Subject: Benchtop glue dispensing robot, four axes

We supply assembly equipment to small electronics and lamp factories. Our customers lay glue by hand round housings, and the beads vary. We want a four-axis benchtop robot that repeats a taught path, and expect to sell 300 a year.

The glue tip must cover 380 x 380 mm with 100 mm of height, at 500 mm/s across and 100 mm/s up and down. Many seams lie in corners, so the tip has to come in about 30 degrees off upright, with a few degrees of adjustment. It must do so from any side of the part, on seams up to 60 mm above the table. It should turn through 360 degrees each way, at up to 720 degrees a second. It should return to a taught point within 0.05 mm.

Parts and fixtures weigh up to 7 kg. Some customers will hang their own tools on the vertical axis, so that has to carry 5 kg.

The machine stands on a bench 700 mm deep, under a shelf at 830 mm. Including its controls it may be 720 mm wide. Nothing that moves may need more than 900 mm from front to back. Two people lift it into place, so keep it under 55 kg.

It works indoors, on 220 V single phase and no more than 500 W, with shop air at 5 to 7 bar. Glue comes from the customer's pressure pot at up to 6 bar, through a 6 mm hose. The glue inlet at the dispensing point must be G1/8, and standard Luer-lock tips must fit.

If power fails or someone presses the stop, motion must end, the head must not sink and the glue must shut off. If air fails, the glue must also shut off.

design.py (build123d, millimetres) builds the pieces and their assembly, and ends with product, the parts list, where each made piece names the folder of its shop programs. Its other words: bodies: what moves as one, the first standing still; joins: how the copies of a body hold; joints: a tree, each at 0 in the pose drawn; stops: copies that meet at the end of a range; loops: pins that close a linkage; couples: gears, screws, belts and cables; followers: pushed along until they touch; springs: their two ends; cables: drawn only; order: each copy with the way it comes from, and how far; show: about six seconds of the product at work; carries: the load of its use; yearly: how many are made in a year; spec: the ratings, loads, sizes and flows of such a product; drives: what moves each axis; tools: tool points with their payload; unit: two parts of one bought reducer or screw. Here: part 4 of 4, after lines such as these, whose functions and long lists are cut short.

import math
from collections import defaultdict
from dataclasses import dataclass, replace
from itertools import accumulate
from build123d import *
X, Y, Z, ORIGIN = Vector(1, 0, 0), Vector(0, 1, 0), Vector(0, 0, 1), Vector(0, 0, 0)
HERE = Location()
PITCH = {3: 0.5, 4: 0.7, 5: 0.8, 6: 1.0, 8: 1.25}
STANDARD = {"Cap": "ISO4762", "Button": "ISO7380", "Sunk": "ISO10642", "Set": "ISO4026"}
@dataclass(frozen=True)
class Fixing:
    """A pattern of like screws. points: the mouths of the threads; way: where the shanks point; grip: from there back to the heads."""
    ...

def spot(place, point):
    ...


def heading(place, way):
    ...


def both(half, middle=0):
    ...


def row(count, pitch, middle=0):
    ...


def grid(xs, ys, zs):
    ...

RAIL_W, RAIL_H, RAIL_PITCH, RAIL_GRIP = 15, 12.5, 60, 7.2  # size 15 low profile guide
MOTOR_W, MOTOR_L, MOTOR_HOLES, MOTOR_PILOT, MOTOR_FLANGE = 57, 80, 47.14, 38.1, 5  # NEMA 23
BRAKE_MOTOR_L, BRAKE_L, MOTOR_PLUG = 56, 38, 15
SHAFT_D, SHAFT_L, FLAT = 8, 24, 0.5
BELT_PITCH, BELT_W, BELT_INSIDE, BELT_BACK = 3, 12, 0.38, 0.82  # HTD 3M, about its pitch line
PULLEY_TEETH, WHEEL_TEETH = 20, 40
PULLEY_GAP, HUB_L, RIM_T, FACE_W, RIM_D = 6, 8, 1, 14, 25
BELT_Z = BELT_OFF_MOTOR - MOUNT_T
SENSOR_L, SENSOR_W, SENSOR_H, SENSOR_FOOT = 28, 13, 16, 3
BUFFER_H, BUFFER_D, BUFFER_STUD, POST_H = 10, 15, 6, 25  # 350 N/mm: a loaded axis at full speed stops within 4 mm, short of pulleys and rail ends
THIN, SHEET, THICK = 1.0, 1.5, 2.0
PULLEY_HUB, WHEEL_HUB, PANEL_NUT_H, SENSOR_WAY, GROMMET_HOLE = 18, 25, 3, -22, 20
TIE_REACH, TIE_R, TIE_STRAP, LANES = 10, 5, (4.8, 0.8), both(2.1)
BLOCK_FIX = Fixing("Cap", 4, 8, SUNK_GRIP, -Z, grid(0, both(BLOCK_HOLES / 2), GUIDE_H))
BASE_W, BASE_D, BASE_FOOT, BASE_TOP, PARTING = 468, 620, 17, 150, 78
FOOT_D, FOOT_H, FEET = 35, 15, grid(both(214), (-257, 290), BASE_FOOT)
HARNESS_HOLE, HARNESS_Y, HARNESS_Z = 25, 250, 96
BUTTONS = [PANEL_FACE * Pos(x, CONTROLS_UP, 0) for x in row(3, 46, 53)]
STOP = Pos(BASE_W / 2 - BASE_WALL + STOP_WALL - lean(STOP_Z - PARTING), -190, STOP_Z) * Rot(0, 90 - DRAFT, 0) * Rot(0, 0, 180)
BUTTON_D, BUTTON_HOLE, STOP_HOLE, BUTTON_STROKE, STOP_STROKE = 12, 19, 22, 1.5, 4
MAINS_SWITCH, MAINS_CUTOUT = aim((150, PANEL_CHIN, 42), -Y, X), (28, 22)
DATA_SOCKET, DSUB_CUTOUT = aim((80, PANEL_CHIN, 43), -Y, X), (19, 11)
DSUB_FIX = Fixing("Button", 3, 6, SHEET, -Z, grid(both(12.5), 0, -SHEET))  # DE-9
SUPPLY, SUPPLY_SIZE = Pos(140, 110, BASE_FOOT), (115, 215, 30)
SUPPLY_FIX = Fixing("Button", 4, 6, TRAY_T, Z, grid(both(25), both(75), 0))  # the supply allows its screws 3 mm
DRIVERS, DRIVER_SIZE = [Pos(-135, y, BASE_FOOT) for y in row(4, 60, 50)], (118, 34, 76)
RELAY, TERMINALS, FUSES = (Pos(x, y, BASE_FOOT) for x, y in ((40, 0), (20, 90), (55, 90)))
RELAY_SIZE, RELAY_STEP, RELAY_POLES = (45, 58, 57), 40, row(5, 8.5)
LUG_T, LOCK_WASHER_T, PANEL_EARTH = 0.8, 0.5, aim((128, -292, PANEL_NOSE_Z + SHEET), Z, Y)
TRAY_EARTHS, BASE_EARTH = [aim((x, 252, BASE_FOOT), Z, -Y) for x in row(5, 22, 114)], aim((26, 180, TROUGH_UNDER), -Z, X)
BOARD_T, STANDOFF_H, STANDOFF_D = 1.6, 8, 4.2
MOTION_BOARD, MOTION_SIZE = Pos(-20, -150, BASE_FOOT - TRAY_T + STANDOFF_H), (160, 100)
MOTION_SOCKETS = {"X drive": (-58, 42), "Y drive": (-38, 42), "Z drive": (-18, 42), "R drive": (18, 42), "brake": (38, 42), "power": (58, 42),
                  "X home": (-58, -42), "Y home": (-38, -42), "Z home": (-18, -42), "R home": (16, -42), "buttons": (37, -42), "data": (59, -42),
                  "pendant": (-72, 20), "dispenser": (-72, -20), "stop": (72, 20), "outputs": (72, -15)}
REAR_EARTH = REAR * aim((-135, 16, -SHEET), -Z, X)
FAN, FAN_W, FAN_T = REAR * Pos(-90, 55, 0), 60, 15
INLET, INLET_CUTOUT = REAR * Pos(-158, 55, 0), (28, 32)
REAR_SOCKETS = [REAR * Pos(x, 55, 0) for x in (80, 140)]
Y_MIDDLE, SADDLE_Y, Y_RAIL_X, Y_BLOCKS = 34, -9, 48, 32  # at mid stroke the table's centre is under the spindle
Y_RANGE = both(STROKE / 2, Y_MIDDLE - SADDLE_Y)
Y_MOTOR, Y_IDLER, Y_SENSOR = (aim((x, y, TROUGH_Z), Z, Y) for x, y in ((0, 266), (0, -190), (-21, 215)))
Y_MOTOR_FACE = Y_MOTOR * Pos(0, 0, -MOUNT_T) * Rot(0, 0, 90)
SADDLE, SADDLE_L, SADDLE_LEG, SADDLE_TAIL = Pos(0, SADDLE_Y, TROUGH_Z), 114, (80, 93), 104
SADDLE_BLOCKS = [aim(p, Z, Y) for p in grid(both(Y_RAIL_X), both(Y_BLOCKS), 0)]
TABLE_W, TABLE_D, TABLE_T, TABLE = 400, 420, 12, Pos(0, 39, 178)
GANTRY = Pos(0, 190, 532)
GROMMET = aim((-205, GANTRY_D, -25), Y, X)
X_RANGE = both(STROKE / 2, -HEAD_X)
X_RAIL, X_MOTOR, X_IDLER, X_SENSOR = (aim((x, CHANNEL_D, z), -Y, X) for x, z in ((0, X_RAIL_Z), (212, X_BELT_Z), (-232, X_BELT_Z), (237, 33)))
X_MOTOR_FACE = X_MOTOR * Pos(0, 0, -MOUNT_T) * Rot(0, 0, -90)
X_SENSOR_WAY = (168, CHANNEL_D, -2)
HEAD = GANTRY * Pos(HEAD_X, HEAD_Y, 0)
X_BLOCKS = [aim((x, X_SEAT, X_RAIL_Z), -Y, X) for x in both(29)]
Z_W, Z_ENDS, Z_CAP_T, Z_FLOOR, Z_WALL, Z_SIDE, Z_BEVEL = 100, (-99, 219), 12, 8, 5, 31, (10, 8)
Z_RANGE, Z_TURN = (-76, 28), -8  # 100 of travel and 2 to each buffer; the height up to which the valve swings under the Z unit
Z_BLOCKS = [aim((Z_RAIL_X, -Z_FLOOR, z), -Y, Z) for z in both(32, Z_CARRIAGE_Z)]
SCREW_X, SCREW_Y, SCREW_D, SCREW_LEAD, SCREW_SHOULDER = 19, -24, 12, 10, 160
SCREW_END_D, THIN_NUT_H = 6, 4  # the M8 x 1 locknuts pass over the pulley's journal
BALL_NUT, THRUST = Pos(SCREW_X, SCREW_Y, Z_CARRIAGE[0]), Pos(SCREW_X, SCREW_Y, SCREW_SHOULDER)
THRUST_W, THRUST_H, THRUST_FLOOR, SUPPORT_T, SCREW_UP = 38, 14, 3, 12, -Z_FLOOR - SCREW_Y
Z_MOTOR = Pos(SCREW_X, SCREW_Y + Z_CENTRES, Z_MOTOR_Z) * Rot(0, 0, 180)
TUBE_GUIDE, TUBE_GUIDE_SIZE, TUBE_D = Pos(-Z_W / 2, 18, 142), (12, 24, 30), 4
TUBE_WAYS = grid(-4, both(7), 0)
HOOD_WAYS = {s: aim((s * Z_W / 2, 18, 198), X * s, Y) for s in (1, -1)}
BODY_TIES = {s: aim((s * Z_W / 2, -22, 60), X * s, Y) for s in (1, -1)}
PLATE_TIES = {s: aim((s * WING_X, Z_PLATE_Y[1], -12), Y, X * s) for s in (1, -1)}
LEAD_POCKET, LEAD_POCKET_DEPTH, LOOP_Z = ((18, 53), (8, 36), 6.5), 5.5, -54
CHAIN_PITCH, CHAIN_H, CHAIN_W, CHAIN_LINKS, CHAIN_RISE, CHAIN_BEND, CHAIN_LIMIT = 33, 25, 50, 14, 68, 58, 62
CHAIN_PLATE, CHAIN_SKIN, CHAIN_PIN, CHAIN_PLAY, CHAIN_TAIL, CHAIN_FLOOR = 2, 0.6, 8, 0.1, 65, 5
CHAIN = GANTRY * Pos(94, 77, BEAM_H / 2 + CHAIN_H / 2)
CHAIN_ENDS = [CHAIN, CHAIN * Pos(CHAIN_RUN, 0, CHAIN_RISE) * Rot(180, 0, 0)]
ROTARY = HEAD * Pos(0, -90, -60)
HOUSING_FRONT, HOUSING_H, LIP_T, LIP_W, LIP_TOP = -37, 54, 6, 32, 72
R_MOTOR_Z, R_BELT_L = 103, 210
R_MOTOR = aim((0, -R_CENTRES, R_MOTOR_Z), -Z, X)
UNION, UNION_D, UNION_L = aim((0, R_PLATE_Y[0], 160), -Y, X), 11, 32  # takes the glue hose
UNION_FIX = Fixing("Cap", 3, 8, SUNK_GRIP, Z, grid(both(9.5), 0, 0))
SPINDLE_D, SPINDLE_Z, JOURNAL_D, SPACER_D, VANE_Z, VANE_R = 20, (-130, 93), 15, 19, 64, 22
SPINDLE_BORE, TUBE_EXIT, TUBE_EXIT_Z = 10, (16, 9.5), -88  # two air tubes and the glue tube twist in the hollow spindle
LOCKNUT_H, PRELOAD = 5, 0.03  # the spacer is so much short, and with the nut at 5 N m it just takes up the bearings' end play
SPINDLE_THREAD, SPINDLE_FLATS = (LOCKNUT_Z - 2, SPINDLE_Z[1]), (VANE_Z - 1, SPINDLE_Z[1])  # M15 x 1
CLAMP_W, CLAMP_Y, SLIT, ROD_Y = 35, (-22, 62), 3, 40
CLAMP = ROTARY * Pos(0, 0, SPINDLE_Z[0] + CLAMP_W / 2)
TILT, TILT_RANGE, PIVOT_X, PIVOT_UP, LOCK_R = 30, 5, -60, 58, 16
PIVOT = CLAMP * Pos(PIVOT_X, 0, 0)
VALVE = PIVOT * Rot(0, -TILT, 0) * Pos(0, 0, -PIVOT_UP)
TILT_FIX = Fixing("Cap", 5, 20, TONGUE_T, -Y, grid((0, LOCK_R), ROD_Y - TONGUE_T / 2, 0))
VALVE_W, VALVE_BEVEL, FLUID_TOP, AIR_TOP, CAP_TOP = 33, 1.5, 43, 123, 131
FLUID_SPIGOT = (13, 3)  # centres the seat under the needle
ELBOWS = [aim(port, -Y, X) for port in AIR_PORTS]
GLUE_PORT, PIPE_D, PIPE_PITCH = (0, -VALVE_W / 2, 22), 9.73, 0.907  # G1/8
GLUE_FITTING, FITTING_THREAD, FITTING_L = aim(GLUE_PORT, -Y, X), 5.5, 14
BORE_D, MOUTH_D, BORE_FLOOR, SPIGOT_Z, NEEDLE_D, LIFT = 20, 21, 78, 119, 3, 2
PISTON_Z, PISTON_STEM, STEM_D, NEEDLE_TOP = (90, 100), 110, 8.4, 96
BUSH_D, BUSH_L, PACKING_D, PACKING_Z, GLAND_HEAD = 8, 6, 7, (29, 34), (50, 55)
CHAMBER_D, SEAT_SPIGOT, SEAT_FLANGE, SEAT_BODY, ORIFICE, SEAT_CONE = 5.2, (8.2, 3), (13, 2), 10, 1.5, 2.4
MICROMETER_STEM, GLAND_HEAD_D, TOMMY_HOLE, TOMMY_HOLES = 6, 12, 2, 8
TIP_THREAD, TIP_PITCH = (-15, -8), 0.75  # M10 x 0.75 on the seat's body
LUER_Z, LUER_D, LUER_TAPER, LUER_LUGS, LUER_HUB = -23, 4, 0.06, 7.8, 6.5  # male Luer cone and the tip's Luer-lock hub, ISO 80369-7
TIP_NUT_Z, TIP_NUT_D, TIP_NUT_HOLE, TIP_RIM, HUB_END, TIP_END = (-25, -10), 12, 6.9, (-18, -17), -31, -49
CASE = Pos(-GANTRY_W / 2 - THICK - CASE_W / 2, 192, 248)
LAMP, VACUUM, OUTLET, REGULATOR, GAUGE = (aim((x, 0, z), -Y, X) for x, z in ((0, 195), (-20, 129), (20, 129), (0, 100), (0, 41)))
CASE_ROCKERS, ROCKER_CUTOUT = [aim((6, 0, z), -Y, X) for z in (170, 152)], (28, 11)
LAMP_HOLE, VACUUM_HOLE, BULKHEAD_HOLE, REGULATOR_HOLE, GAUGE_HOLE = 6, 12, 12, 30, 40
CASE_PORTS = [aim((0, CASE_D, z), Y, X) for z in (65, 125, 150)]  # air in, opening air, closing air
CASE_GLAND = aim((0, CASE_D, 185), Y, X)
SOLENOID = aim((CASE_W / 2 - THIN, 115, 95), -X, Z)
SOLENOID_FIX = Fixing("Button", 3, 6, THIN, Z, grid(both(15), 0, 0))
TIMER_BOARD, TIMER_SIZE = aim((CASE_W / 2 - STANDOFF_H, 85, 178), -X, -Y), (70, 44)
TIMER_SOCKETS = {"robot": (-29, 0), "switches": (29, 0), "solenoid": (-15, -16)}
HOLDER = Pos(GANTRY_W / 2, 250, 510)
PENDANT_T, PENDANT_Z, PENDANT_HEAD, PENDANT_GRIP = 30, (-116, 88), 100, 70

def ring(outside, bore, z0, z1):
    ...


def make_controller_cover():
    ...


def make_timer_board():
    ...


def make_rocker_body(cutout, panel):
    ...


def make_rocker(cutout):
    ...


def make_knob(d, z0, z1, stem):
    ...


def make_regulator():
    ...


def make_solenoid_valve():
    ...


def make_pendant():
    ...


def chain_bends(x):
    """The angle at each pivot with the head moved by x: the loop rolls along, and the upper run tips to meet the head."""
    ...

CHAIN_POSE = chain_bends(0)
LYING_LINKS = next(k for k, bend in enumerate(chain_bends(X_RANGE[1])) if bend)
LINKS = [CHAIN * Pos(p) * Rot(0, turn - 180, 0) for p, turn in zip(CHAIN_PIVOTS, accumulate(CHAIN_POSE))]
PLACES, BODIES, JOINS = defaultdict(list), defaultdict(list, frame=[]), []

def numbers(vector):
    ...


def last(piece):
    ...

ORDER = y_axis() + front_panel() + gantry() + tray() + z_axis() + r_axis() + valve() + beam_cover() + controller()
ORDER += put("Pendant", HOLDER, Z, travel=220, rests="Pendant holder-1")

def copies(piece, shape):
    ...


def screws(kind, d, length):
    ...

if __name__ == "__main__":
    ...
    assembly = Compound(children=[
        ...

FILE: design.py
        *copies("Regulator", make_regulator()),  # Regulator
        *copies("Regulator nut", ring(37, REGULATOR_HOLE, 0, 6)),  # Regulator nut
        *copies("Regulator knob", make_knob(31, 7.2, 30, 8)),  # Regulator knob
        *copies("Controller switch", make_rocker_body(ROCKER_CUTOUT, THIN)),  # Controller switch
        *copies("Controller rocker", make_rocker(ROCKER_CUTOUT)),  # Controller rocker
        *copies("Solenoid valve", make_solenoid_valve()),  # Solenoid valve
        *copies("Timer board", make_timer_board()),  # Timer board
        *copies("Controller cover", make_controller_cover()),  # Controller cover
        *copies("Pendant", make_pendant()),  # Pendant
        *screws("Button", 3, 6),  # Button screw M3x6
        *screws("Button", 3, 8),  # Button screw M3x8
        *screws("Button", 4, 6),  # Button screw M4x6
        *screws("Button", 4, 8),  # Button screw M4x8
        *screws("Button", 4, 10),  # Button screw M4x10
        *screws("Button", 4, 20),  # Button screw M4x20
        *screws("Cap", 3, 6),  # Cap screw M3x6
        *screws("Cap", 3, 8),  # Cap screw M3x8
        *screws("Cap", 3, 10),  # Cap screw M3x10
        *screws("Cap", 3, 30),  # Cap screw M3x30
        *screws("Cap", 4, 8),  # Cap screw M4x8
        *screws("Cap", 4, 10),  # Cap screw M4x10
        *screws("Cap", 4, 12),  # Cap screw M4x12
        *screws("Cap", 4, 14),  # Cap screw M4x14
        *screws("Cap", 4, 16),  # Cap screw M4x16
        *screws("Cap", 4, 20),  # Cap screw M4x20
        *screws("Cap", 4, 25),  # Cap screw M4x25
        *screws("Cap", 4, 40),  # Cap screw M4x40
        *screws("Cap", 5, 12),  # Cap screw M5x12
        *screws("Cap", 5, 20),  # Cap screw M5x20
        *screws("Cap", 6, 16),  # Cap screw M6x16
        *screws("Cap", 8, 30),  # Cap screw M8x30
        *screws("Set", 4, 5),  # Set screw M4x5
        *screws("Set", 4, 12),  # Set screw M4x12
        *screws("Sunk", 3, 8),  # Sunk screw M3x8
        *screws("Sunk", 3, 12),  # Sunk screw M3x12
        *screws("Sunk", 6, 16),  # Sunk screw M6x16
    ])

# ================================================================ the product
ALUMINIUM, PROFILE, CASTING, STEEL, LIGHT_SHEET, STAINLESS = "aluminium 6061-T6", "aluminium 6063-T6", "aluminium A356", "steel DC01", "aluminium 5052-H32", "stainless steel 303"
WHITE, PALE, DARK, GRAPHITE, BLUE, SILVER = "#ededed paint", "#d8d8d8 paint", "#3b3b3c paint", "#525253 paint", "#4a6aa8 paint", "aluminium"
BLACK, RED, GREEN = "black plastic", "#b01c22 plastic", "#35c840 plastic"
MADE = [
    (CASTING, WHITE, ["Base", "Right upright", "Left upright"]),
    (CASTING, GRAPHITE, ["Beam"]),
    (STEEL, DARK, ["Front panel", "Rear panel"]),
    (STEEL, PALE, ["Controller chassis", "Cradle", "Pendant holder"]),
    (STEEL, BLUE, ["Controller cover"]),
    ("galvanised steel DX51D", "zinc steel", ["Flag", "Vane", "Retainer"]),
    (LIGHT_SHEET, SILVER, ["Tray"]),
    (LIGHT_SHEET, DARK, ["Y cover", "Beam back"]),
    (LIGHT_SHEET, PALE, ["Column cover"]),
    (LIGHT_SHEET, WHITE, ["Hood", "Hood side", "R cover", "R side cover", "Cover end plate"]),
    (PROFILE, GRAPHITE, ["Beam cover"]),
    (PROFILE, SILVER, ["Z body", "Z cover"]),
    (ALUMINIUM, "#555556 anodised", ["Table"]),
    (ALUMINIUM, "#4a6aa8 anodised", ["Air body"]),
    (ALUMINIUM, "#222222 anodised", ["Seat plate"]),
    (ALUMINIUM, SILVER, ["Saddle", "Y cap", "Belt block", "Belt cover", "Idler slide", "Jack block", "X carriage", "Z cap", "Z carriage", "Thrust block",
                         "Screw support", "Z motor plate", "Chain hanger", "Tube guide", "Z plate", "R plate", "R housing", "R motor plate", "Sleeve", "Spacer",
                         "Cross clamp", "Tilt plate", "Valve cap", "Z bottom cap"]),
    (STAINLESS, "stainless steel", ["Idler pin", "Spindle", "Cross rod", "Fluid body", "Seat", "Tip nut"]),
    ("stainless steel 420", "stainless steel", ["Needle"]),  # hardened and ground; it beds into the softer seat
    ("alloy steel 42CrMo4", "nickel", ["Pointer"]),  # from quenched and tempered bar
    ("brass C360", "brass", ["Piston", "Guide bush"]),
    ("brass C360", "nickel", ["Packing nut"]),
    ("PTFE", "white plastic", ["Packing"]),
    ("spring steel", "blackened steel", ["Valve spring"]),
    ("FR4", "green plastic", ["Motion board", "Timer board"]),
]


def thread(d, z0, z1, pitch=None, male=False):
    return [{"male": male, "d": d, "pitch": pitch or PITCH[d], "from": [0, 0, z0], "to": [0, 0, z1]}]


def threads(fixing, depth):
    return [{"male": False, "d": fixing.d, "pitch": PITCH[fixing.d], "from": numbers(p), "to": numbers(Vector(p) + fixing.way * depth)} for p in fixing.points]


def hub_threads(bore, hub):
    return [t for way in (X, -Y) for t in threads(Fixing("Set", 4, 5, 0, -way, [way * hub / 2 + Z * HUB_L / 2]), (hub - bore) / 2)]


def bought(name, material, finish, grams, tapped=None):
    return {"bought": name, "material": material, "finish": finish, "grams": grams, **({"threads": tapped} if tapped else {})}


def panel_nut(d, pitch, grams):
    return bought(f"panel nut M{d} x {pitch}", "brass", "nickel", grams, thread(d, 0, PANEL_NUT_H, pitch))


GUIDE, BALL_SCREW, DRAG_CHAIN = "linear guide EGH15SA, rail with ball blocks", "ball screw 1210 with flanged nut, ends machined", "drag chain, 25 x 50 outside, pitch 33, with end brackets and tie combs"
STEPPER, BRAKED = "stepper motor NEMA 23, 1.8 deg, 1.9 N m, 3 A", "stepper motor NEMA 23, 1.8 deg, 1.2 N m, 2.8 A, with 1 N m power-off brake, 24 V 4 W"
PUSH_BUTTON, STOP_BUTTON = "ring-lit push button 19 mm, two contacts, 24 V", "emergency stop button 22 mm, latching, 2 NC"
MAINS_ROCKER, SMALL_ROCKER = "rocker switch KCD4, two poles, 250 V 16 A", "lit rocker switch KCD3, 24 V"
AIR_REGULATOR, VACUUM_UNIT, AIR_GAUGE = "panel air regulator 0.05 to 0.7 MPa", "vacuum ejector with needle throttle", "panel pressure gauge 40 mm, 0 to 1 MPa"
MICROMETER, TIP = "micrometer head with friction lock, 0.5 mm a turn, M6 x 0.5 stem", "Luer dispensing tip, 18 gauge"
PIECES = {
    **{name: {"folder": name.lower().replace(" ", "_"), "material": material, "finish": finish} for material, finish, names in MADE for name in names},
    **{name: {"bought": f"{STANDARD[name.split()[0]]} {name.split()[-1]}", **({"finish": "blackened steel"} if name.startswith("Cap") else {})} for name in PLACES if " screw M" in name},
    **{name: {"bought": f"BEARING {name.split()[1]}"} for name in PLACES if name.startswith("Bearing")},
    **{name: {"bought": standard} for name, standard in {
        "Nut M3": "ISO4032 M3", "Nut M4": "ISO4032 M4", "Washer M3": "ISO7089 M3", "Screw locknut": "ISO4035 M8x1", "Clinch nut": "CLINCH M3",
        "Stud M4": "STUD M4x10", "Standoff": "STANDOFF M3x8", "Dowel": "ISO2338 5x12", "Head dowel": "ISO2338 6x12", "Locating pin": "ISO2338 4x10",
        "Piston seal": "ORING 17.5x1.5", "Rod seal": "ORING 3x1.5", "Cap seal": "ORING 21x1.5"}.items()},
    "Needle seal": {"bought": "ORING 3x1.5", "material": "rubber FFKM"},
    "Seat seal": {"bought": "ORING 5x1.5", "material": "rubber FFKM"},
    "Seal retainer": bought("large washer ISO 7093, 4.3 x 12 x 1", "stainless steel", "stainless steel", 0.8),
    "Long rail": bought(GUIDE, "steel", "steel", 630),
    "Z rail": bought(GUIDE, "steel", "steel", 290),
    "Rail block": bought(GUIDE, "steel", "steel", 90, threads(BLOCK_FIX, 6)),
    "Motor": bought(STEPPER, "steel", "#454547 paint", 1080),
    "Motor shaft": bought(STEPPER, "steel", "steel", 21),
    "Brake motor": bought(BRAKED, "steel", "#454547 paint", 980),
    "Brake motor shaft": bought(BRAKED, "steel", "steel", 21),
    "Pulley": bought("timing pulley HTD 3M, 20 teeth, bore 8", "aluminium", SILVER, 14, hub_threads(SHAFT_D, PULLEY_HUB)),
    "Screw pulley": bought("timing pulley HTD 3M, 20 teeth, bore 6, one flange", "aluminium", SILVER, 14, hub_threads(SCREW_END_D, PULLEY_HUB)),
    "Spindle pulley": bought("timing pulley HTD 3M, 40 teeth, bore 15, one flange", "aluminium", SILVER, 43, hub_threads(JOURNAL_D, WHEEL_HUB)),
    "Idler": bought("toothed idler pulley HTD 3M, 20 teeth, bored for two 695 bearings", "aluminium", SILVER, 7),
    "Y belt": bought("timing belt HTD 3M x 12, 972 long", "rubber CR", "black rubber", 30),
    "X belt": bought("timing belt HTD 3M x 12, 948 long", "rubber CR", "black rubber", 29),
    "Z belt": bought("timing belt HTD 180-3M-12", "rubber CR", "black rubber", 6),
    "R belt": bought("timing belt HTD 210-3M-12", "rubber CR", "black rubber", 7),
    "Ball screw": bought(BALL_SCREW, "steel", "steel", 190, thread(8, THRUST_H - 1, THRUST_H + 2 * THIN_NUT_H, 1, male=True)),
    "Ball nut": bought(BALL_SCREW, "steel", "steel", 140),
    "Spindle locknut": bought("locknut KM2, M15 x 1", "steel", "steel", 10, thread(JOURNAL_D, 0, LOCKNUT_H, 1)),
    "Shim ring": bought("ground spacer ring 15 x 19 x 6", "steel", "steel", 5),
    "Home sensor": bought("slotted optical sensor, 5 mm, 5 to 24 V", "PBT", BLACK, 4),
    "Buffer": bought("polyurethane rubber buffer 15 x 10, 90 Shore A, on a steel disc with M4 stud", "rubber PU", "black rubber", 4, thread(4, 0, -BUFFER_STUD, male=True)),
    "Buffer post": bought("hexagon spacer M4 x 25, male and female", "steel", "zinc steel", 8, thread(4, 0, -8, male=True) + thread(4, POST_H, POST_H - 8)),
    "Foot": bought("rubber machine foot 35 x 15 with M8 steel stud", "rubber NR", "#3a3a3a rubber", 30, thread(8, FOOT_H, BASE_FOOT + 12, male=True)),
    "Foot washer": bought("large washer 8.4 x 30 x 2", "steel", "zinc steel", 10),
    "Chain link": bought(DRAG_CHAIN, "PA6", "#505052 plastic", 12),
    "Chain foot": bought(DRAG_CHAIN, "PA6", "#454547 plastic", 15),
    "Chain head": bought(DRAG_CHAIN, "PA6", "#454547 plastic", 17),
    "Power supply": bought("enclosed power supply LRS-350-24, 230 V to 24 V 14.6 A", "aluminium", SILVER, 760, threads(SUPPLY_FIX, 4.5)),
    "Stepper driver": bought("stepper driver DM542T with alarm output, 20 to 50 V, 4.2 A", "aluminium", "black paint", 230),
    "Stop relay": bought("mini contactor, four poles 20 A, two of them linked in series, 24 V DC coil with suppressor", "PBT", BLACK, 180),
    "Terminal block": bought("fused terminal block, 25 A in, four ways with 4 A fuses", "PA6", BLACK, 45),
    "Fuse block": bought("fused terminal block, 25 A in, four ways, with one 1.6 A and two 0.5 A fuses", "PA6", BLACK, 45),
    "Earth lug": bought("ring terminal M4, protective earth", "copper", "tin", 1),
    "Lock washer": bought("toothed lock washer DIN 6798 A 4.3", "spring steel", "zinc steel", 0.15),
    "Fan": bought("fan 60 x 15, 24 V 2 W", "PBT", BLACK, 40),
    "Mains inlet": bought("mains inlet IEC C14 with 4 A fuse and line filter, 250 V", "PA6", BLACK, 70),
    "Data socket": bought("D-sub socket DE-9", "PBT", BLACK, 8, threads(DSUB_FIX, 5)),
    "Mains switch": bought(MAINS_ROCKER, "PA6", BLACK, 12),
    "Mains rocker": bought(MAINS_ROCKER, "PC", RED, 3),
    "Controller switch": bought(SMALL_ROCKER, "PA6", BLACK, 6),
    "Controller rocker": bought(SMALL_ROCKER, "PC", RED, 2),
    "Button body": bought(PUSH_BUTTON, "stainless steel", "stainless steel", 18, thread(BUTTON_HOLE, 0, -16, 1, male=True)),
    "Button ring": bought(PUSH_BUTTON, "PC", GREEN, 1),
    "Button": bought(PUSH_BUTTON, "stainless steel", "stainless steel", 3),
    "Stop body": bought(STOP_BUTTON, "PA6", RED, 35, thread(STOP_HOLE, 0, -14, 1, male=True)),
    "Mushroom": bought(STOP_BUTTON, "PA6", RED, 10),
    "Lamp": bought("panel LED indicator 6 mm, 24 V", "PC", "#4a1010 plastic", 2, thread(LAMP_HOLE, 0, -12, 0.75, male=True)),
    "Vacuum valve": bought(VACUUM_UNIT, "brass", BLACK, 25, thread(VACUUM_HOLE, 0, -8, 1, male=True)),
    "Vacuum knob": bought(VACUUM_UNIT, "ABS", BLACK, 3),
    "Regulator": bought(AIR_REGULATOR, "aluminium", "black paint", 140, thread(REGULATOR_HOLE, 0, 7, 1.5, male=True)),
    "Regulator knob": bought(AIR_REGULATOR, "ABS", BLACK, 15),
    "Regulator nut": bought("ring nut M30 x 1.5", "PA6", BLACK, 2, thread(REGULATOR_HOLE, 0, 6, 1.5)),
    "Gauge": bought(AIR_GAUGE, "steel", "chrome", 55, thread(GAUGE_HOLE, 0, -12, 1.5, male=True)),
    "Gauge dial": bought(AIR_GAUGE, "aluminium", "white paint", 4),
    "Outlet coupling": bought("self-sealing push-in bulkhead union for 4 mm tube", "brass", "nickel", 18, thread(BULKHEAD_HOLE, 0, -14, 1, male=True)),
    "Bulkhead fitting": bought("push-in bulkhead union for 4 mm tube", "brass", "nickel", 16, thread(BULKHEAD_HOLE, 0, -14, 1, male=True)),
    "Cable gland": bought("cable gland M12 x 1.5", "PA6", BLACK, 4, thread(BULKHEAD_HOLE, 0, -8, 1.5, male=True)),
    "Button nut": panel_nut(BUTTON_HOLE, 1, 3),
    "Stop nut": panel_nut(STOP_HOLE, 1, 5),
    "Lamp nut": panel_nut(LAMP_HOLE, 0.75, 1),
    "Panel nut": panel_nut(BULKHEAD_HOLE, 1, 2),
    "Gland nut": panel_nut(BULKHEAD_HOLE, 1.5, 2),
    "Gauge nut": panel_nut(GAUGE_HOLE, 1.5, 12),
    "Grommet": bought("snap bushing for a 20 mm hole", "TPE", BLACK, 1),
    "Cable tie": bought("cable tie 4.8 wide with a screw eye", "PA6", "white plastic", 0.3),
    "Panel seal": bought("self-adhesive closed-cell EPDM foam strip 5 x 3", "foam EPDM", "black rubber", 1),
    "Solenoid valve": bought("solenoid valve 5/2, spring return, 24 V 3 W", "aluminium", SILVER, 110, threads(SOLENOID_FIX, 7)),
    "Air elbow": bought("push-in elbow M5 for 4 mm tube", "brass", "nickel", 6, thread(5, 0, -4, male=True)),
    "Glue fitting": bought("straight push-in fitting G1/8 for 4 mm tube", "stainless steel", "stainless steel", 10, thread(PIPE_D, 0, -FITTING_THREAD, PIPE_PITCH, male=True)),
    "Glue union": bought("push-in reducing union for 6 and 4 mm tube, with a tapped foot", "stainless steel", "stainless steel", 22, threads(UNION_FIX, UNION_D / 2)),
    "Micrometer": bought(MICROMETER, "steel", "chrome", 6, thread(6, 0, -MICROMETER_STEM, 0.5, male=True)),
    "Thimble": bought(MICROMETER, "steel", "chrome", 14),
    "Tip hub": bought(TIP, "PP", "#2f7d32 plastic", 0.2),
    "Tip cannula": bought(TIP, "stainless steel", "stainless steel", 0.1),
    "Pendant": bought("teach pendant with LCD and keypad, 24 V 2 W", "ABS", "#3a3a3b plastic", 420),
}
for piece, planned in {"Spindle": thread(JOURNAL_D, *SPINDLE_THREAD, 1, male=True),
                       "Piston": thread(NEEDLE_D, PISTON_Z[0], NEEDLE_TOP + 1), "Needle": thread(NEEDLE_D, PISTON_Z[0], NEEDLE_TOP, male=True),
                       "Fluid body": thread(8, FLUID_TOP + FLUID_SPIGOT[1], PACKING_Z[1], 1), "Packing nut": thread(8, PACKING_Z[1] + 2, GLAND_HEAD[0], 1, male=True),
                       "Tip nut": thread(SEAT_BODY, TIP_NUT_Z[1], TIP_THREAD[0] - 1.5, TIP_PITCH), "Seat": thread(SEAT_BODY, *TIP_THREAD, TIP_PITCH, male=True)}.items():
    PIECES[piece]["threads"] = planned


def joint(name, kind, on, moves, place, way=Z, **more):
    return {"name": name, "type": kind, "on": on, "moves": moves, "at": numbers(place.position), "axis": numbers(heading(place, way)), **more}


PIN_Y = CHAIN_W / 2 - CHAIN_PLATE / 2
JOINTS = [
    joint("Y", "slide", "frame", "table", SADDLE * SADDLE_BLOCKS[0] * Pos(0, 0, RAIL_H), X, range=Y_RANGE),
    joint("X", "slide", "frame", "head", HEAD * X_BLOCKS[0] * Pos(0, 0, RAIL_H), X, range=X_RANGE),
    joint("Z", "slide", "head", "slide", HEAD * Z_BLOCKS[0] * Pos(0, 0, RAIL_H), X, range=Z_RANGE),
    joint("R", "hinge", "slide", "spindle", ROTARY, range=both(360)),
    joint("Y rotor", "hinge", "frame", "Y rotor", Y_MOTOR),
    joint("Y idler", "hinge", "frame", "Y idler", Y_IDLER * Pos(0, 0, BELT_Z)),
    joint("X rotor", "hinge", "frame", "X rotor", GANTRY * X_MOTOR),
    joint("X idler", "hinge", "frame", "X idler", GANTRY * X_IDLER * Pos(0, 0, BELT_Z)),
    joint("Z screw", "hinge", "head", "Z screw", HEAD * THRUST),
    joint("Z rotor", "hinge", "head", "Z rotor", HEAD * Z_MOTOR),
    joint("R rotor", "hinge", "slide", "R rotor", ROTARY * R_MOTOR, -Z),
    joint("tilt", "hinge", "spindle", "valve", PIVOT * Pos(0, ROD_Y, 0), -Y, range=both(TILT_RANGE), holds_by=[last(TILT_FIX.name), "Cross rod-1"]),
    joint("needle", "slide", "valve", "needle", VALVE * Pos(0, 0, BORE_FLOOR), range=(0, LIFT)),
    joint("stroke", "screw", "valve", "thimble", VALVE * Pos(0, 0, CAP_TOP), pitch=0.5, range=(-360 * LIFT / 0.5, 0)),
    *(joint(name, "slide", "frame", f"button {k + 1}", BUTTONS[k], -Z, range=(0, BUTTON_STROKE)) for k, name in enumerate(("start", "pause", "reset"))),
    joint("stop", "slide", "frame", "mushroom", STOP, -Z, range=(0, STOP_STROKE)),
    joint("pressure", "hinge", "frame", "regulator knob", CASE * REGULATOR),
    joint("vacuum", "hinge", "frame", "vacuum knob", CASE * VACUUM),
    *(joint(f"link {k + 1}", "hinge", f"link {k}" if k else "frame", f"link {k + 1}", place * Pos(0, PIN_Y, 0), Y,
            range=(-bend - 0.1, CHAIN_LIMIT - bend), **{"limp" if k else "slack": True})
      for k, (place, bend) in enumerate(zip(LINKS, CHAIN_POSE))),
]


def on(body, frame, *points):
    return [(body, spot(frame, p)) for p in points]


def fixed(*points):
    return on("frame", HERE, *points)


def cable(d, route, finish="black rubber"):
    points = [p for _, p in route]
    legs = [(b - a).normalized() for a, b in zip(points, points[1:])]
    spans = [(b - a).length for a, b in zip(points, points[1:])]
    ways = [legs[0], *((a * far + b * near).normalized() for a, b, near, far in zip(legs, legs[1:], spans, spans[1:])), legs[-1]]
    return {"d": d, "finish": finish, "through": [[body, numbers(p), numbers(way)] for (body, p), way in zip(route, ways)]}


def socket(name):
    return on("frame", MOTION_BOARD, *grid(*MOTION_SOCKETS[name], (BOARD_T, 22)))


def timer_socket(name):
    return on("frame", CASE * TIMER_BOARD, *grid(*TIMER_SOCKETS[name], (BOARD_T, 20)))


def driver_plug(axis, x):
    return on("frame", DRIVERS["XYZR".index(axis)], *grid(x, -6, (DRIVER_SIZE[2], DRIVER_SIZE[2] + 10)))


def supply_terminal(k):
    return on("frame", SUPPLY, *grid(row(9, 9.5)[k], 7 - SUPPLY_SIZE[1] / 2, (14, 42)))


def terminal(k, x, place=TERMINALS):
    return on("frame", place, *grid(x, row(6, 8)[k], (10, 34)))


def relay_tab(k, side):
    """Two poles for the drive rail, one that holds the coil on, one for the board's stop circuit, and the coil."""
    return on("frame", RELAY, *grid(RELAY_POLES[k], side * (RELAY_SIZE[1] / 2 - 7), (RELAY_STEP - 3, RELAY_SIZE[2] + 6)))


def tray_earth(k):
    return on("frame", TRAY_EARTHS[k], (30, 0, 36), (25, 0, 12), (14, 0, 2.5))


def behind(place, depth, x=0, y=0):
    return on("frame", place, *grid(x, y, (-depth, -depth - 14)))


def motor_plug(body, face, length=MOTOR_L):
    return on(body, face, *grid((MOTOR_W / 2 + 20, MOTOR_W / 2 + 11.5), 0, MOTOR_PLUG - length))


def up_the_column(lane):
    """Eight lanes in two layers: through the base's wall, up the left column and into the beam."""
    y, layer = row(4, 5.5)[lane % 4], row(2, 5.5)[lane // 4]
    return fixed((-195, HARNESS_Y + y, HARNESS_Z + layer - 4), (-227, HARNESS_Y + y, HARNESS_Z + layer), (layer - 243, HARNESS_Y + y, 122), (layer - 243, HARNESS_Y + y, 170),
                 (layer - 243, 287 + y, 420), (layer - 243, 287 + y, 478), (-220, 287 + y, 535 - layer), (-170, 287 + y, 545 - layer))


def through_the_chain(lane):
    y = row(7, 4.6)[lane]
    route = on("frame", CHAIN, (-180, y, -68), (-90, y, -68), (0, y, -68), (35, y, -50), (36, y, -20), (16, y, 0))
    route += [point for k, link in enumerate(LINKS) for point in on(f"link {k + 1}", link, (CHAIN_PITCH / 2, y, 0))]
    return route + on("head", CHAIN_ENDS[1], (14, -y, 0), (32, -y, -18), (30, -y, -44))

def wiring():
    mains, ground, signal, air = "#7a4a22 plastic", "#9ab820 plastic", "grey plastic", "clear"
    leads = [
        cable(5, behind(INLET, 40, -6) + fixed(*grid(185, (200, 100, 0, -100, -180), 72)) + behind(MAINS_SWITCH, 26, 10)[::-1], mains),
        cable(5, behind(MAINS_SWITCH, 26) + fixed((175, -60, 62)) + supply_terminal(8)[::-1], mains),
        cable(2.5, behind(INLET, 40, 6) + fixed((155, 234, 70)) + tray_earth(4), ground),
        cable(2.5, supply_terminal(6) + fixed((154, 40, 72), (138, 190, 70)) + tray_earth(3), ground),
        cable(2.5, on("frame", PANEL_EARTH, (14, 0, 2.5), (50, 0, 3)) + fixed((140, -120, 86), (134, 100, 80), (116, 190, 70)) + tray_earth(2), ground),
        cable(2.5, on("frame", REAR_EARTH, (14, 0, 2.5), (28, 0, 12)) + fixed((104, 262, 58), (94, 238, 70)) + tray_earth(1), ground),
        cable(2.5, on("frame", BASE_EARTH, (14, 0, 2.5), (34, 0, 10)) + tray_earth(0), ground),
        cable(3.5, supply_terminal(0) + fixed((88, 12, 94), (52, 19, 100)) + relay_tab(1, 1)[::-1], RED),
        cable(3.5, relay_tab(0, 1) + fixed((24, 42, 96), (25, 64, 80)) + terminal(0, 6)[::-1], RED),
        cable(3.5, supply_terminal(3) + fixed((110, 50, 84), (44, 108, 76)) + terminal(5, 6)[::-1]),
        cable(3.5, supply_terminal(1) + fixed((88, 40, 74)) + terminal(0, 6, FUSES)[::-1], RED),
        cable(3.5, supply_terminal(4) + fixed((120, 50, 74), (76, 102, 68)) + terminal(5, 6, FUSES)[::-1]),
        cable(4, terminal(1, -6, FUSES) + fixed((60, 52, 76), (72, 0, 66), (62, -80, 62)) + socket("power")[::-1], RED),
        cable(3, terminal(2, -6, FUSES) + fixed((64, 56, 84), (78, 0, 76), (104, -120, 82), (132, -188, 94)) + behind(STOP, 45, 4, 4)[::-1]),
        cable(2.5, terminal(3, -6, FUSES) + fixed((58, 130, 70), (80, 230, 82)) + behind(FAN, SHEET + FAN_T)[::-1]),
        cable(2.5, behind(STOP, 45, -4, 4) + fixed((134, -222, 92)) + behind(BUTTONS[2], 30, 4, 4)[::-1]),
        cable(3, behind(BUTTONS[2], 30, 4, 4) + fixed((84, -200, 76), (46, -50, 98)) + relay_tab(2, -1)[::-1]),
        cable(2.5, behind(BUTTONS[2], 30, -4, 4) + fixed((94, -200, 72), (62, -50, 96)) + relay_tab(4, -1)[::-1]),
        cable(2.5, relay_tab(2, 1) + fixed((48, 0, 94)) + relay_tab(4, -1)[::-1]),
        cable(2.5, relay_tab(4, 1) + fixed((54, 44, 98), (46, 96, 84)) + terminal(5, -6, FUSES)[::-1]),
        cable(3, socket("stop") + fixed((120, -190, 58), (150, -188, 74)) + behind(STOP, 45, -4, -4)[::-1]),
        cable(3, behind(STOP, 45, 4, -4) + fixed((128, -172, 104), (80, -90, 102), (58, -54, 104)) + relay_tab(3, -1)[::-1]),
        cable(3, relay_tab(3, 1) + fixed((64, 8, 90), (70, -40, 84), (58, -140, 66)) + socket("stop")[::-1]),
        cable(4, socket("data") + fixed((55, -218, 54)) + behind(DATA_SOCKET, 12)[::-1], signal),
        cable(4, socket("pendant") + fixed((-66, -60, 58), (-62, 200, 62)) + behind(REAR_SOCKETS[1], 12)[::-1], signal),
        cable(4, socket("outputs") + fixed((-10, -70, 62), (-48, 200, 56)) + behind(REAR_SOCKETS[0], 12)[::-1], signal),
        cable(5, on("frame", REAR_SOCKETS[1], (0, 0, 4), (0, 0, 20)) + fixed((-60, 350, 50), (190, 345, 70), (250, 325, 200), (250, 325, 490))
              + on("frame", HOLDER, (12, 76, 22), (15, PENDANT_HEAD / 2, 30))),
        cable(4, driver_plug("Y", -34) + fixed((-120, 45, 112), (-50, 120, 90), (-48, 240, 56)) + motor_plug("frame", Y_MOTOR_FACE)),
        cable(2.5, socket("Y home") + fixed((-45, -120, 85), (-30, 150, 96)) + on("frame", Y_SENSOR, (SENSOR_WAY, 0, -16), (SENSOR_WAY + 1, 0, -2), (-SENSOR_L / 2, 0, 2)), signal),
        cable(4, driver_plug("X", -34) + fixed((-180, -10, 112), (-176, 200, 106)) + up_the_column(0) + fixed((60, 300, 508), (185, 290, 490)) + motor_plug("frame", GANTRY * X_MOTOR_FACE)),
        cable(2.5, socket("X home") + fixed((-190, -110, 70), (-203, 0, 70), (-203, 170, 74), (-180, 228, 86)) + up_the_column(1) + fixed((60, 250, 510), (150, 246, 530))
              + on("frame", GANTRY * Pos(X_SENSOR_WAY), (-1, 12, 0), (1, 1, 0), (8, -1.8, 0), (35, -1.8, 0), (60, -1.8, 1), (69, -1.8, 12)) + on("frame", GANTRY * X_SENSOR, (0, -SENSOR_W / 2, 2)), signal),
        cable(4, driver_plug("Z", -34) + fixed((-164, 110, 114), (-160, 210, 104)) + up_the_column(2) + through_the_chain(2)
              + on("head", HEAD, (-20, 66, 203), (-30, 48, 186), (-34, 40, 152)) + motor_plug("head", HEAD * Z_MOTOR, BRAKE_MOTOR_L)),
        cable(2.5, socket("brake") + fixed((-50, -30, 72), (-70, 190, 84)) + up_the_column(3) + through_the_chain(4)
              + on("head", HEAD, (-16, 74, 207), (-24, 57, 186), (-26, 56, 125), (-18, 40, 102), (SCREW_X - 24, 36, 100))),
        cable(2.5, socket("Z home") + fixed((-58, -110, 78), (-68, 180, 92), (-130, 238, 96)) + up_the_column(4) + through_the_chain(3)
              + on("head", HEAD, (-22, 50, 210), (-24, 28, 190), (-18, 22, 170), (-8, 8, 168), (-6, -4, 166), (-5, -13, 161), (-3, -14, 150)), signal),
        cable(4, driver_plug("R", -34) + fixed((-152, 170, 112), (-152, 228, 100)) + up_the_column(5) + through_the_chain(5) + out_of_the_hood(0) + to_the_slide(1, 0)
              + on("slide", ROTARY, (31, 0, 80), (25, -16, 96), (23, -17, 140)) + on("slide", ROTARY * R_MOTOR, *grid(MOTOR_W / 2 + 4, (-28, -8), MOTOR_PLUG - MOTOR_L))),
        cable(2.5, socket("R home") + fixed((-50, -100, 90), (-62, 185, 98), (-130, 250, 96)) + up_the_column(6) + through_the_chain(6) + out_of_the_hood(1) + to_the_slide(1, 1)
              + on("slide", ROTARY, (34, 0, 80), (30, -24, 66), (SENSOR_L / 2, HOUSING_FRONT + LIP_T + 2, VANE_Z + 1)), signal),
        cable(5, socket("dispenser") + fixed((-190, -125, 50), (-204, 0, 50), (-204, 170, 56), (-165, 235, 80)) + up_the_column(7)[:-2] + out_of_the_beam(0, 4)
              + on("frame", CASE * CASE_GLAND, (10, -10, 50), (0, 0, 26), (0, 0, -14)) + timer_socket("robot")[::-1]),
        cable(2.5, timer_socket("solenoid") + on("frame", CASE * SOLENOID, (20, -25, 40), (-45, 0, 38), (-45, 0, 24))),
        cable(2, timer_socket("switches") + behind(CASE * LAMP, 18)[::-1]),
        *(cable(2.5, timer_socket("switches") + behind(CASE * place, 26)[::-1]) for place in CASE_ROCKERS),
        *(cable(3, socket("buttons") + behind(place, 30)[::-1], signal) for place in BUTTONS),
    ]
    for k, axis in enumerate("XYZR"):
        y = DRIVERS[k].position.Y
        leads.append(cable(4, socket(f"{axis} drive") + fixed((-60 + 5 * k, y - 36, 100)) + driver_plug(axis, 24)[::-1], signal))
        leads.append(cable(4, terminal(k + 1, -6) + fixed((-50, y + 12, 106), (-120, y + 8, 113)) + driver_plug(axis, -14)[::-1], RED))
    round_the_valve = ([(-2, 55, 66), (-8, 45, 91), (-15, 31, 107), (-19.5, 14, 111), (-20, -9, 113), (-15, -22, 108)],
                       [(4, 55, 68), (-1, 46, 94), (-11, 33, 113), (-19.5, 14, 121), (-19.5, -4, 130), (-13, -17, 141), (0, -23, 142)])
    for k, (elbow, way) in enumerate(zip(ELBOWS, round_the_valve)):
        guide, lane = HEAD * TUBE_GUIDE * Pos(TUBE_WAYS[k]), LANES[k]
        route = on("frame", CASE * CASE_PORTS[k + 1], (0, 0, 8), (0, 0, 36), (30, -40, 56)) + out_of_the_beam(row(2, 6)[k], -2)[::-1] + fixed((-150, 256 + 5 * k, 512))
        route += through_the_chain(k) + on("head", HEAD, (-30, 52, 204 - 6 * k)) + on("head", HEAD * HOOD_WAYS[-1], (lane + 10, -2, lane - 16), (lane, -2, -1), (2.5 * lane, 9, 8))
        route += on("head", guide, (0, 0, 30), (0, 0, 22), (0, 0, -2))
        route += to_the_slide(-1, 1 - k) + on("slide", ROTARY, (-32 + lane, 4, 82), (-25 + lane, -16, 96), (-25 + lane, -16, 116),
                                              (-19 + lane, -12, 129), (-6 + lane, -5, 129), *grid(lane, -1.2, (116, SPINDLE_Z[1])))
        route += out_of_the_spindle(lane, -1.2) + on("spindle", CLAMP, *grid(lane, (34, 60), CLAMP_W / 2 + 3), (lane - 6, 74, 11), (-22, 71, lane), (-42, 57, lane))
        leads.append(cable(TUBE_D, route + on("valve", VALVE, *way) + on("valve", VALVE * elbow, (0, 16, 7.8), (0, 8, 7.8)), air))
        leads.append(cable(TUBE_D, solenoid_port(2 * k) + behind(CASE * CASE_PORTS[k + 1], 10)[::-1], air))
    glue = on("slide", ROTARY * UNION, *grid(0, (-8, -UNION_L / 2 - 2), UNION_D / 2)) + on("slide", ROTARY, *grid(0, 2.5, (R_MOTOR_Z + 2, SPINDLE_Z[1]))) + out_of_the_spindle(0, 2.5)
    glue += on("spindle", CLAMP, (-4, 26, 25), (-14, 30, 26), (-24, 26, 26), (-28, 14, 25), (-27, -12, 18), (-27, -42, 4))
    leads.append(cable(TUBE_D, glue + on("valve", VALVE * GLUE_FITTING, (10, 6, 38), *grid(0, 0, (FITTING_L + 8, FITTING_L, 4))), air))
    inlet, outlet = (on("frame", CASE * REGULATOR, (s * 27, 0, -28), (s * 35, 0, -38), (s * 26, 0, -58)) for s in (1, -1))
    return leads + [cable(TUBE_D, route, air) for route in (
        behind(CASE * CASE_PORTS[0], 10) + on("frame", CASE, (0, 90, 70)) + inlet[::-1],
        outlet + solenoid_port(1)[::-1],
        outlet + behind(CASE * GAUGE, 36)[::-1],
        solenoid_port(0) + on("frame", CASE, (-8, 92, 100), (10, 58, 126)) + behind(CASE * OUTLET, 10)[::-1],
        inlet + on("frame", CASE, (-5, 72, 118)) + behind(CASE * VACUUM, 40, y=-2.5)[::-1],
        on("frame", CASE * SOLENOID, (-16, -23, 9), (-16, -36, 12)) + on("frame", CASE, (-12, 80, 124)) + behind(CASE * VACUUM, 40, y=2.5)[::-1])]


def solenoid_port(k):
    """Opening air, supply, closing air."""
    return on("frame", CASE * SOLENOID, *grid(row(3, 16)[k], 0, (28, 44)))


def out_of_the_hood(lane):
    o = 4 * lane
    return on("head", HEAD, (30, 84, 200 + o), (41, 50, 200), (43, 26, 196 + o), (53, 15, 196 + o), (55, -10 - o, 170))


def to_the_slide(side, lane):
    """From the tie on the Z body in a hanging loop to the tie on the Z plate, and forward through the plate's pocket."""
    o = LANES[lane]
    start, end = (spot(places[1], (TIE_REACH, 0, TIE_R)) + Y * shift for places, shift in ((BODY_TIES, -o), (PLATE_TIES, o)))
    radius = (start.Y - end.Y) / 2
    down, middle = grid(start.X, start.Y, both(10, start.Z)[::-1]), (start + end) / 2
    loop = [spot(Pos(middle.X, middle.Y, LOOP_Z) * Rot(-a, 0, 0), Y * radius) for a in range(0, 181, 30)] + grid(end.X, end.Y, (LOOP_Z + 8, end.Z))
    loop += [(50 + o / 2, o - 46, 6 + o / 2), (41, -50.5, 19 + o), (32.5, -59.5, 22 + o), (32, -70, 22 + o)]
    return [point for body, points in (("head", down), ("slide", loop)) for point in on(body, HEAD, *((x * side, y, z) for x, y, z in points))]


def out_of_the_spindle(x, y):
    """Down the bore at (x, y), and in one bend out through the window."""
    centre = Vector(x, 14.5, TUBE_EXIT_Z + 11.5)
    bend = [spot(Pos(centre) * Rot(a, 0, 0), Y * (y - centre.Y)) for a in (0, 30, 60, 90)]
    return on("spindle", ROTARY, (x, y, 0), (x, y, centre.Z + 10), *bend)


def out_of_the_beam(x, z):
    return on("frame", GANTRY * GROMMET, (x, -z, -14), (x, -z, 16))


def move(x, y, turn):
    """The head at x with its chain, the table at y, the spindle at turn."""
    return {"X": x, "Y": y, "R": turn, **{f"link {k + 1}": now - drawn for k, (now, drawn) in enumerate(zip(chain_bends(x), CHAIN_POSE)) if k >= LYING_LINKS}}


BEAD_R, BEAD_Y, BEAD_Z, BEAD_STEPS, LOADING_Y = 70, Y_MIDDLE - SADDLE_Y, -70, 48, -110  # at the loading place the table's edge is behind the buttons
SHOW = [
    {"move": {"Y": BEAD_Y, "Z": BEAD_Z}, "seconds": 1},
    {"move": {"needle": LIFT}, "seconds": 0.2},
    *({"move": move(BEAD_R * (math.cos(a) - 1), BEAD_Y - BEAD_R * math.sin(a), math.degrees(a)), "seconds": 0.08, "steady": True}
      for a in (math.tau * (k + 1) / BEAD_STEPS for k in range(BEAD_STEPS))),
    {"move": {"needle": 0}, "seconds": 0.2},
    {"move": {"Z": Z_TURN}, "seconds": 0.8},
    {"move": {"Y": LOADING_Y, "R": 0}, "seconds": 1},
    {"move": {"Y": 0, "Z": 0}, "seconds": 0.6},
]
BELT_RATIO = 360 / (PULLEY_TEETH * BELT_PITCH)

product = {
    "name": "Four-axis benchtop glue dispensing robot",
    "yearly": 300,
    "pieces": PIECES,
    "bodies": dict(BODIES),
    # Studs, standoffs and clinch nuts are clinched
    # The screw support's two M4x25 are class 12.9: they take the lower Z stop
    # Every screw and nut on a moving link, the spindle's locknut and the needle's thread take medium thread locker, and the valve's air seals silicone grease
    "joins": JOINS,
    # Setting up: the cross rod is slid in from the drawn place until the tip is on the R axis, 6.5 mm at a lean of 30 degrees and 14.8 at 25.
    # R then has its whole range with Z at Z_TURN or lower (at -33 or lower for leans under 30 degrees); above that, and over the last 35 mm of X,
    # the controller keeps the valve in front. Homing: Z lifts to Z_TURN by the counts that the board keeps, R homes to the front, Z to the top, then X and Y.
    "joints": JOINTS,
    "stops": [{"joint": "Y", "at": Y_RANGE[0], "between": ["Saddle-1", "Buffer-1"]}, {"joint": "Y", "at": Y_RANGE[1], "between": ["Saddle-1", "Buffer-2"]},
              {"joint": "X", "at": X_RANGE[1], "between": ["X carriage-1", "Buffer-3"]}, {"joint": "X", "at": X_RANGE[0], "between": ["X carriage-1", "Buffer-4"]},
              {"joint": "Z", "at": Z_RANGE[0], "between": ["Z carriage-1", "Buffer-5"]}, {"joint": "Z", "at": Z_RANGE[1], "between": ["Z carriage-1", "Buffer-6"]},
              {"joint": "needle", "at": 0, "between": ["Needle-1", "Seat-1"]}, {"joint": "needle", "at": LIFT, "between": ["Piston-1", "Thimble-1"]},
              *({"joint": "tilt", "at": at, "between": [last(TILT_FIX.name), "Cross rod-1"]} for at in both(TILT_RANGE))],
    "followers": [{"joint": f"link {k + 1}", "between": [f"Chain link-{k + 1}", "Beam-1"], "toward": -1} for k in range(LYING_LINKS)],
    "loops": [{"between": [f"link {CHAIN_LINKS}", "head"], "at": numbers(spot(CHAIN_ENDS[1], Y * -PIN_Y)), "axis": numbers(Y)}],
    "couples": [{"follows": "Y rotor", "drive": "Y", "ratio": BELT_RATIO, "between": ["Pulley-1", "Belt block-1"], "belt": "Y belt-1"},
                {"follows": "Y idler", "drive": "Y rotor", "between": ["Idler-1", "Pulley-1"], "belt": "Y belt-1"},
                {"follows": "X rotor", "drive": "X", "ratio": BELT_RATIO, "between": ["Pulley-2", "Belt block-2"], "belt": "X belt-1"},
                {"follows": "X idler", "drive": "X rotor", "between": ["Idler-2", "Pulley-2"], "belt": "X belt-1"},
                {"follows": "Z screw", "drive": "Z", "ratio": -360 / SCREW_LEAD, "between": ["Ball screw-1", "Ball nut-1"], "unit": True},
                {"follows": "Z rotor", "drive": "Z screw", "between": ["Pulley-3", "Screw pulley-1"], "belt": "Z belt-1"},
                {"follows": "R rotor", "drive": "R", "ratio": WHEEL_TEETH / PULLEY_TEETH, "between": ["Pulley-4", "Spindle pulley-1"], "belt": "R belt-1"}],
    "springs": [{"copy": "Valve spring-1", "from": ["valve", numbers(spot(VALVE, Z * SPIGOT_Z))], "to": ["needle", numbers(spot(VALVE, Z * PISTON_Z[1]))]}],
    # X, Y: 1.1 and 1.9 N m on a 9.55 mm pitch radius. Z: 0.6 and 1.2 N m on a 10 mm lead. R: 2 to 1. Needle: 0.41 and 0.69 MPa on a 20 mm piston, less spring and seals.
    "drives": [{"joint": "Y", "by": ["Motor-1", "Motor shaft-1"], "rated": 110, "peak": 190, "speed": 500},
               {"joint": "X", "by": ["Motor-2", "Motor shaft-2"], "rated": 110, "peak": 190, "speed": 500},
               {"joint": "Z", "by": ["Brake motor-1", "Brake motor shaft-1"], "rated": 300, "peak": 600, "speed": 100, "brake": True},
               {"joint": "R", "by": ["Motor-3", "Motor shaft-3"], "rated": 2.1, "peak": 3.6, "speed": 720},
               {"joint": "needle", "by": ["Air body-1", "Piston-1"], "rated": 40, "peak": 125, "speed": 100}],
    # The tool point is the needle's tip; the 5 kg are the rating of the Z slide, not of the valve's bracket.
    "tools": [{"on": "Z plate-1", "at": numbers(spot(VALVE, Z * TIP_END)), "payload_kg": 5}, {"on": "Table-1", "at": numbers(spot(TABLE, Z * TABLE_T)), "payload_kg": 7}],
    # 220 V, 2.3 A: inlet with fuse and filter - mains rocker - power supply, in two-core cable with fully insulated receptacles.
    # Earth: inlet, power supply, front panel, rear panel and base each have a lead to a stud of their own on the tray.
    # 24 V, 14.6 A, always on: power supply - fuse block - motion board (0.6 A, fuse 1.6 A), fan (0.5 A fuse) and stop circuit (0.5 A fuse).
    # The board makes 5 V and 3.3 V, and feeds pendant, lamps and home sensors.
    # 24 V drive rail, 12 A peak: power supply - two poles of the stop relay in series - fused terminal block - four drivers, each by a two-core lead of 3 A.
    # Stop: fuse - the mushroom's first contact - reset button, bridged by the relay's third pole - coil. Releasing the mushroom starts nothing.
    # Its second contact and the relay's fourth pole, in series on the board's "stop" socket, feed brake, dispenser and step signals.
    # Motors X, Y, R (3 A) and Z (2.8 A): one driver each, by a four-core lead. The board's "drive" sockets carry step, direction and the driver's alarm:
    # a dead Z driver sets the brake, and a driver that is still live after a stop shows a welded relay.
    # Z brake, 0.17 A: the board's "brake" socket. Home sensors X, Y, Z, R: its "home" sockets. Start, pause, reset: its "buttons" socket. There are no encoders.
    # Dispense controller, 0.2 A: the board's "dispenser" socket - timer board - solenoid valve, rockers and lamp.
    # Air: inlet - regulator and gauge - 5/2 valve - two tubes, down the hollow spindle, to the valve's elbows. With no current the valve is shut
    # The front outlet has the opening air too, for a plain syringe, and shuts itself with no tube in; the ejector sucks on that air's exhaust.
    # Tubes that share an end meet in a push-in tee
    # Glue: the hose of the user's pressure pot ends at the union on the R plate, which doesn't turn; from there a PE tube twists down the spindle to the G1/8 port
    "cables": wiring(),
    "order": ORDER,
    "show": SHOW,
    "carries": [{"on": ["Table-1"], "newtons": 69}, {"on": ["Z plate-1"], "newtons": 49}],
    "spec": {"grams": 48000, "volts": 220, "watts": 500, "size": [None, None, HEAD.position.Z + Z_ENDS[1]], "mates": [["Fluid body-1", "G1/8"]],
             "flows": [{"of": "glue", "bar": 6, "in": numbers(spot(VALVE, Vector(GLUE_PORT) + Y * 3)), "out": numbers(spot(VALVE, Z * (LUER_Z + 2))),
                        "open": {"needle": LIFT}, "shut": {"needle": 0}, "bore": 0.8}]},
}
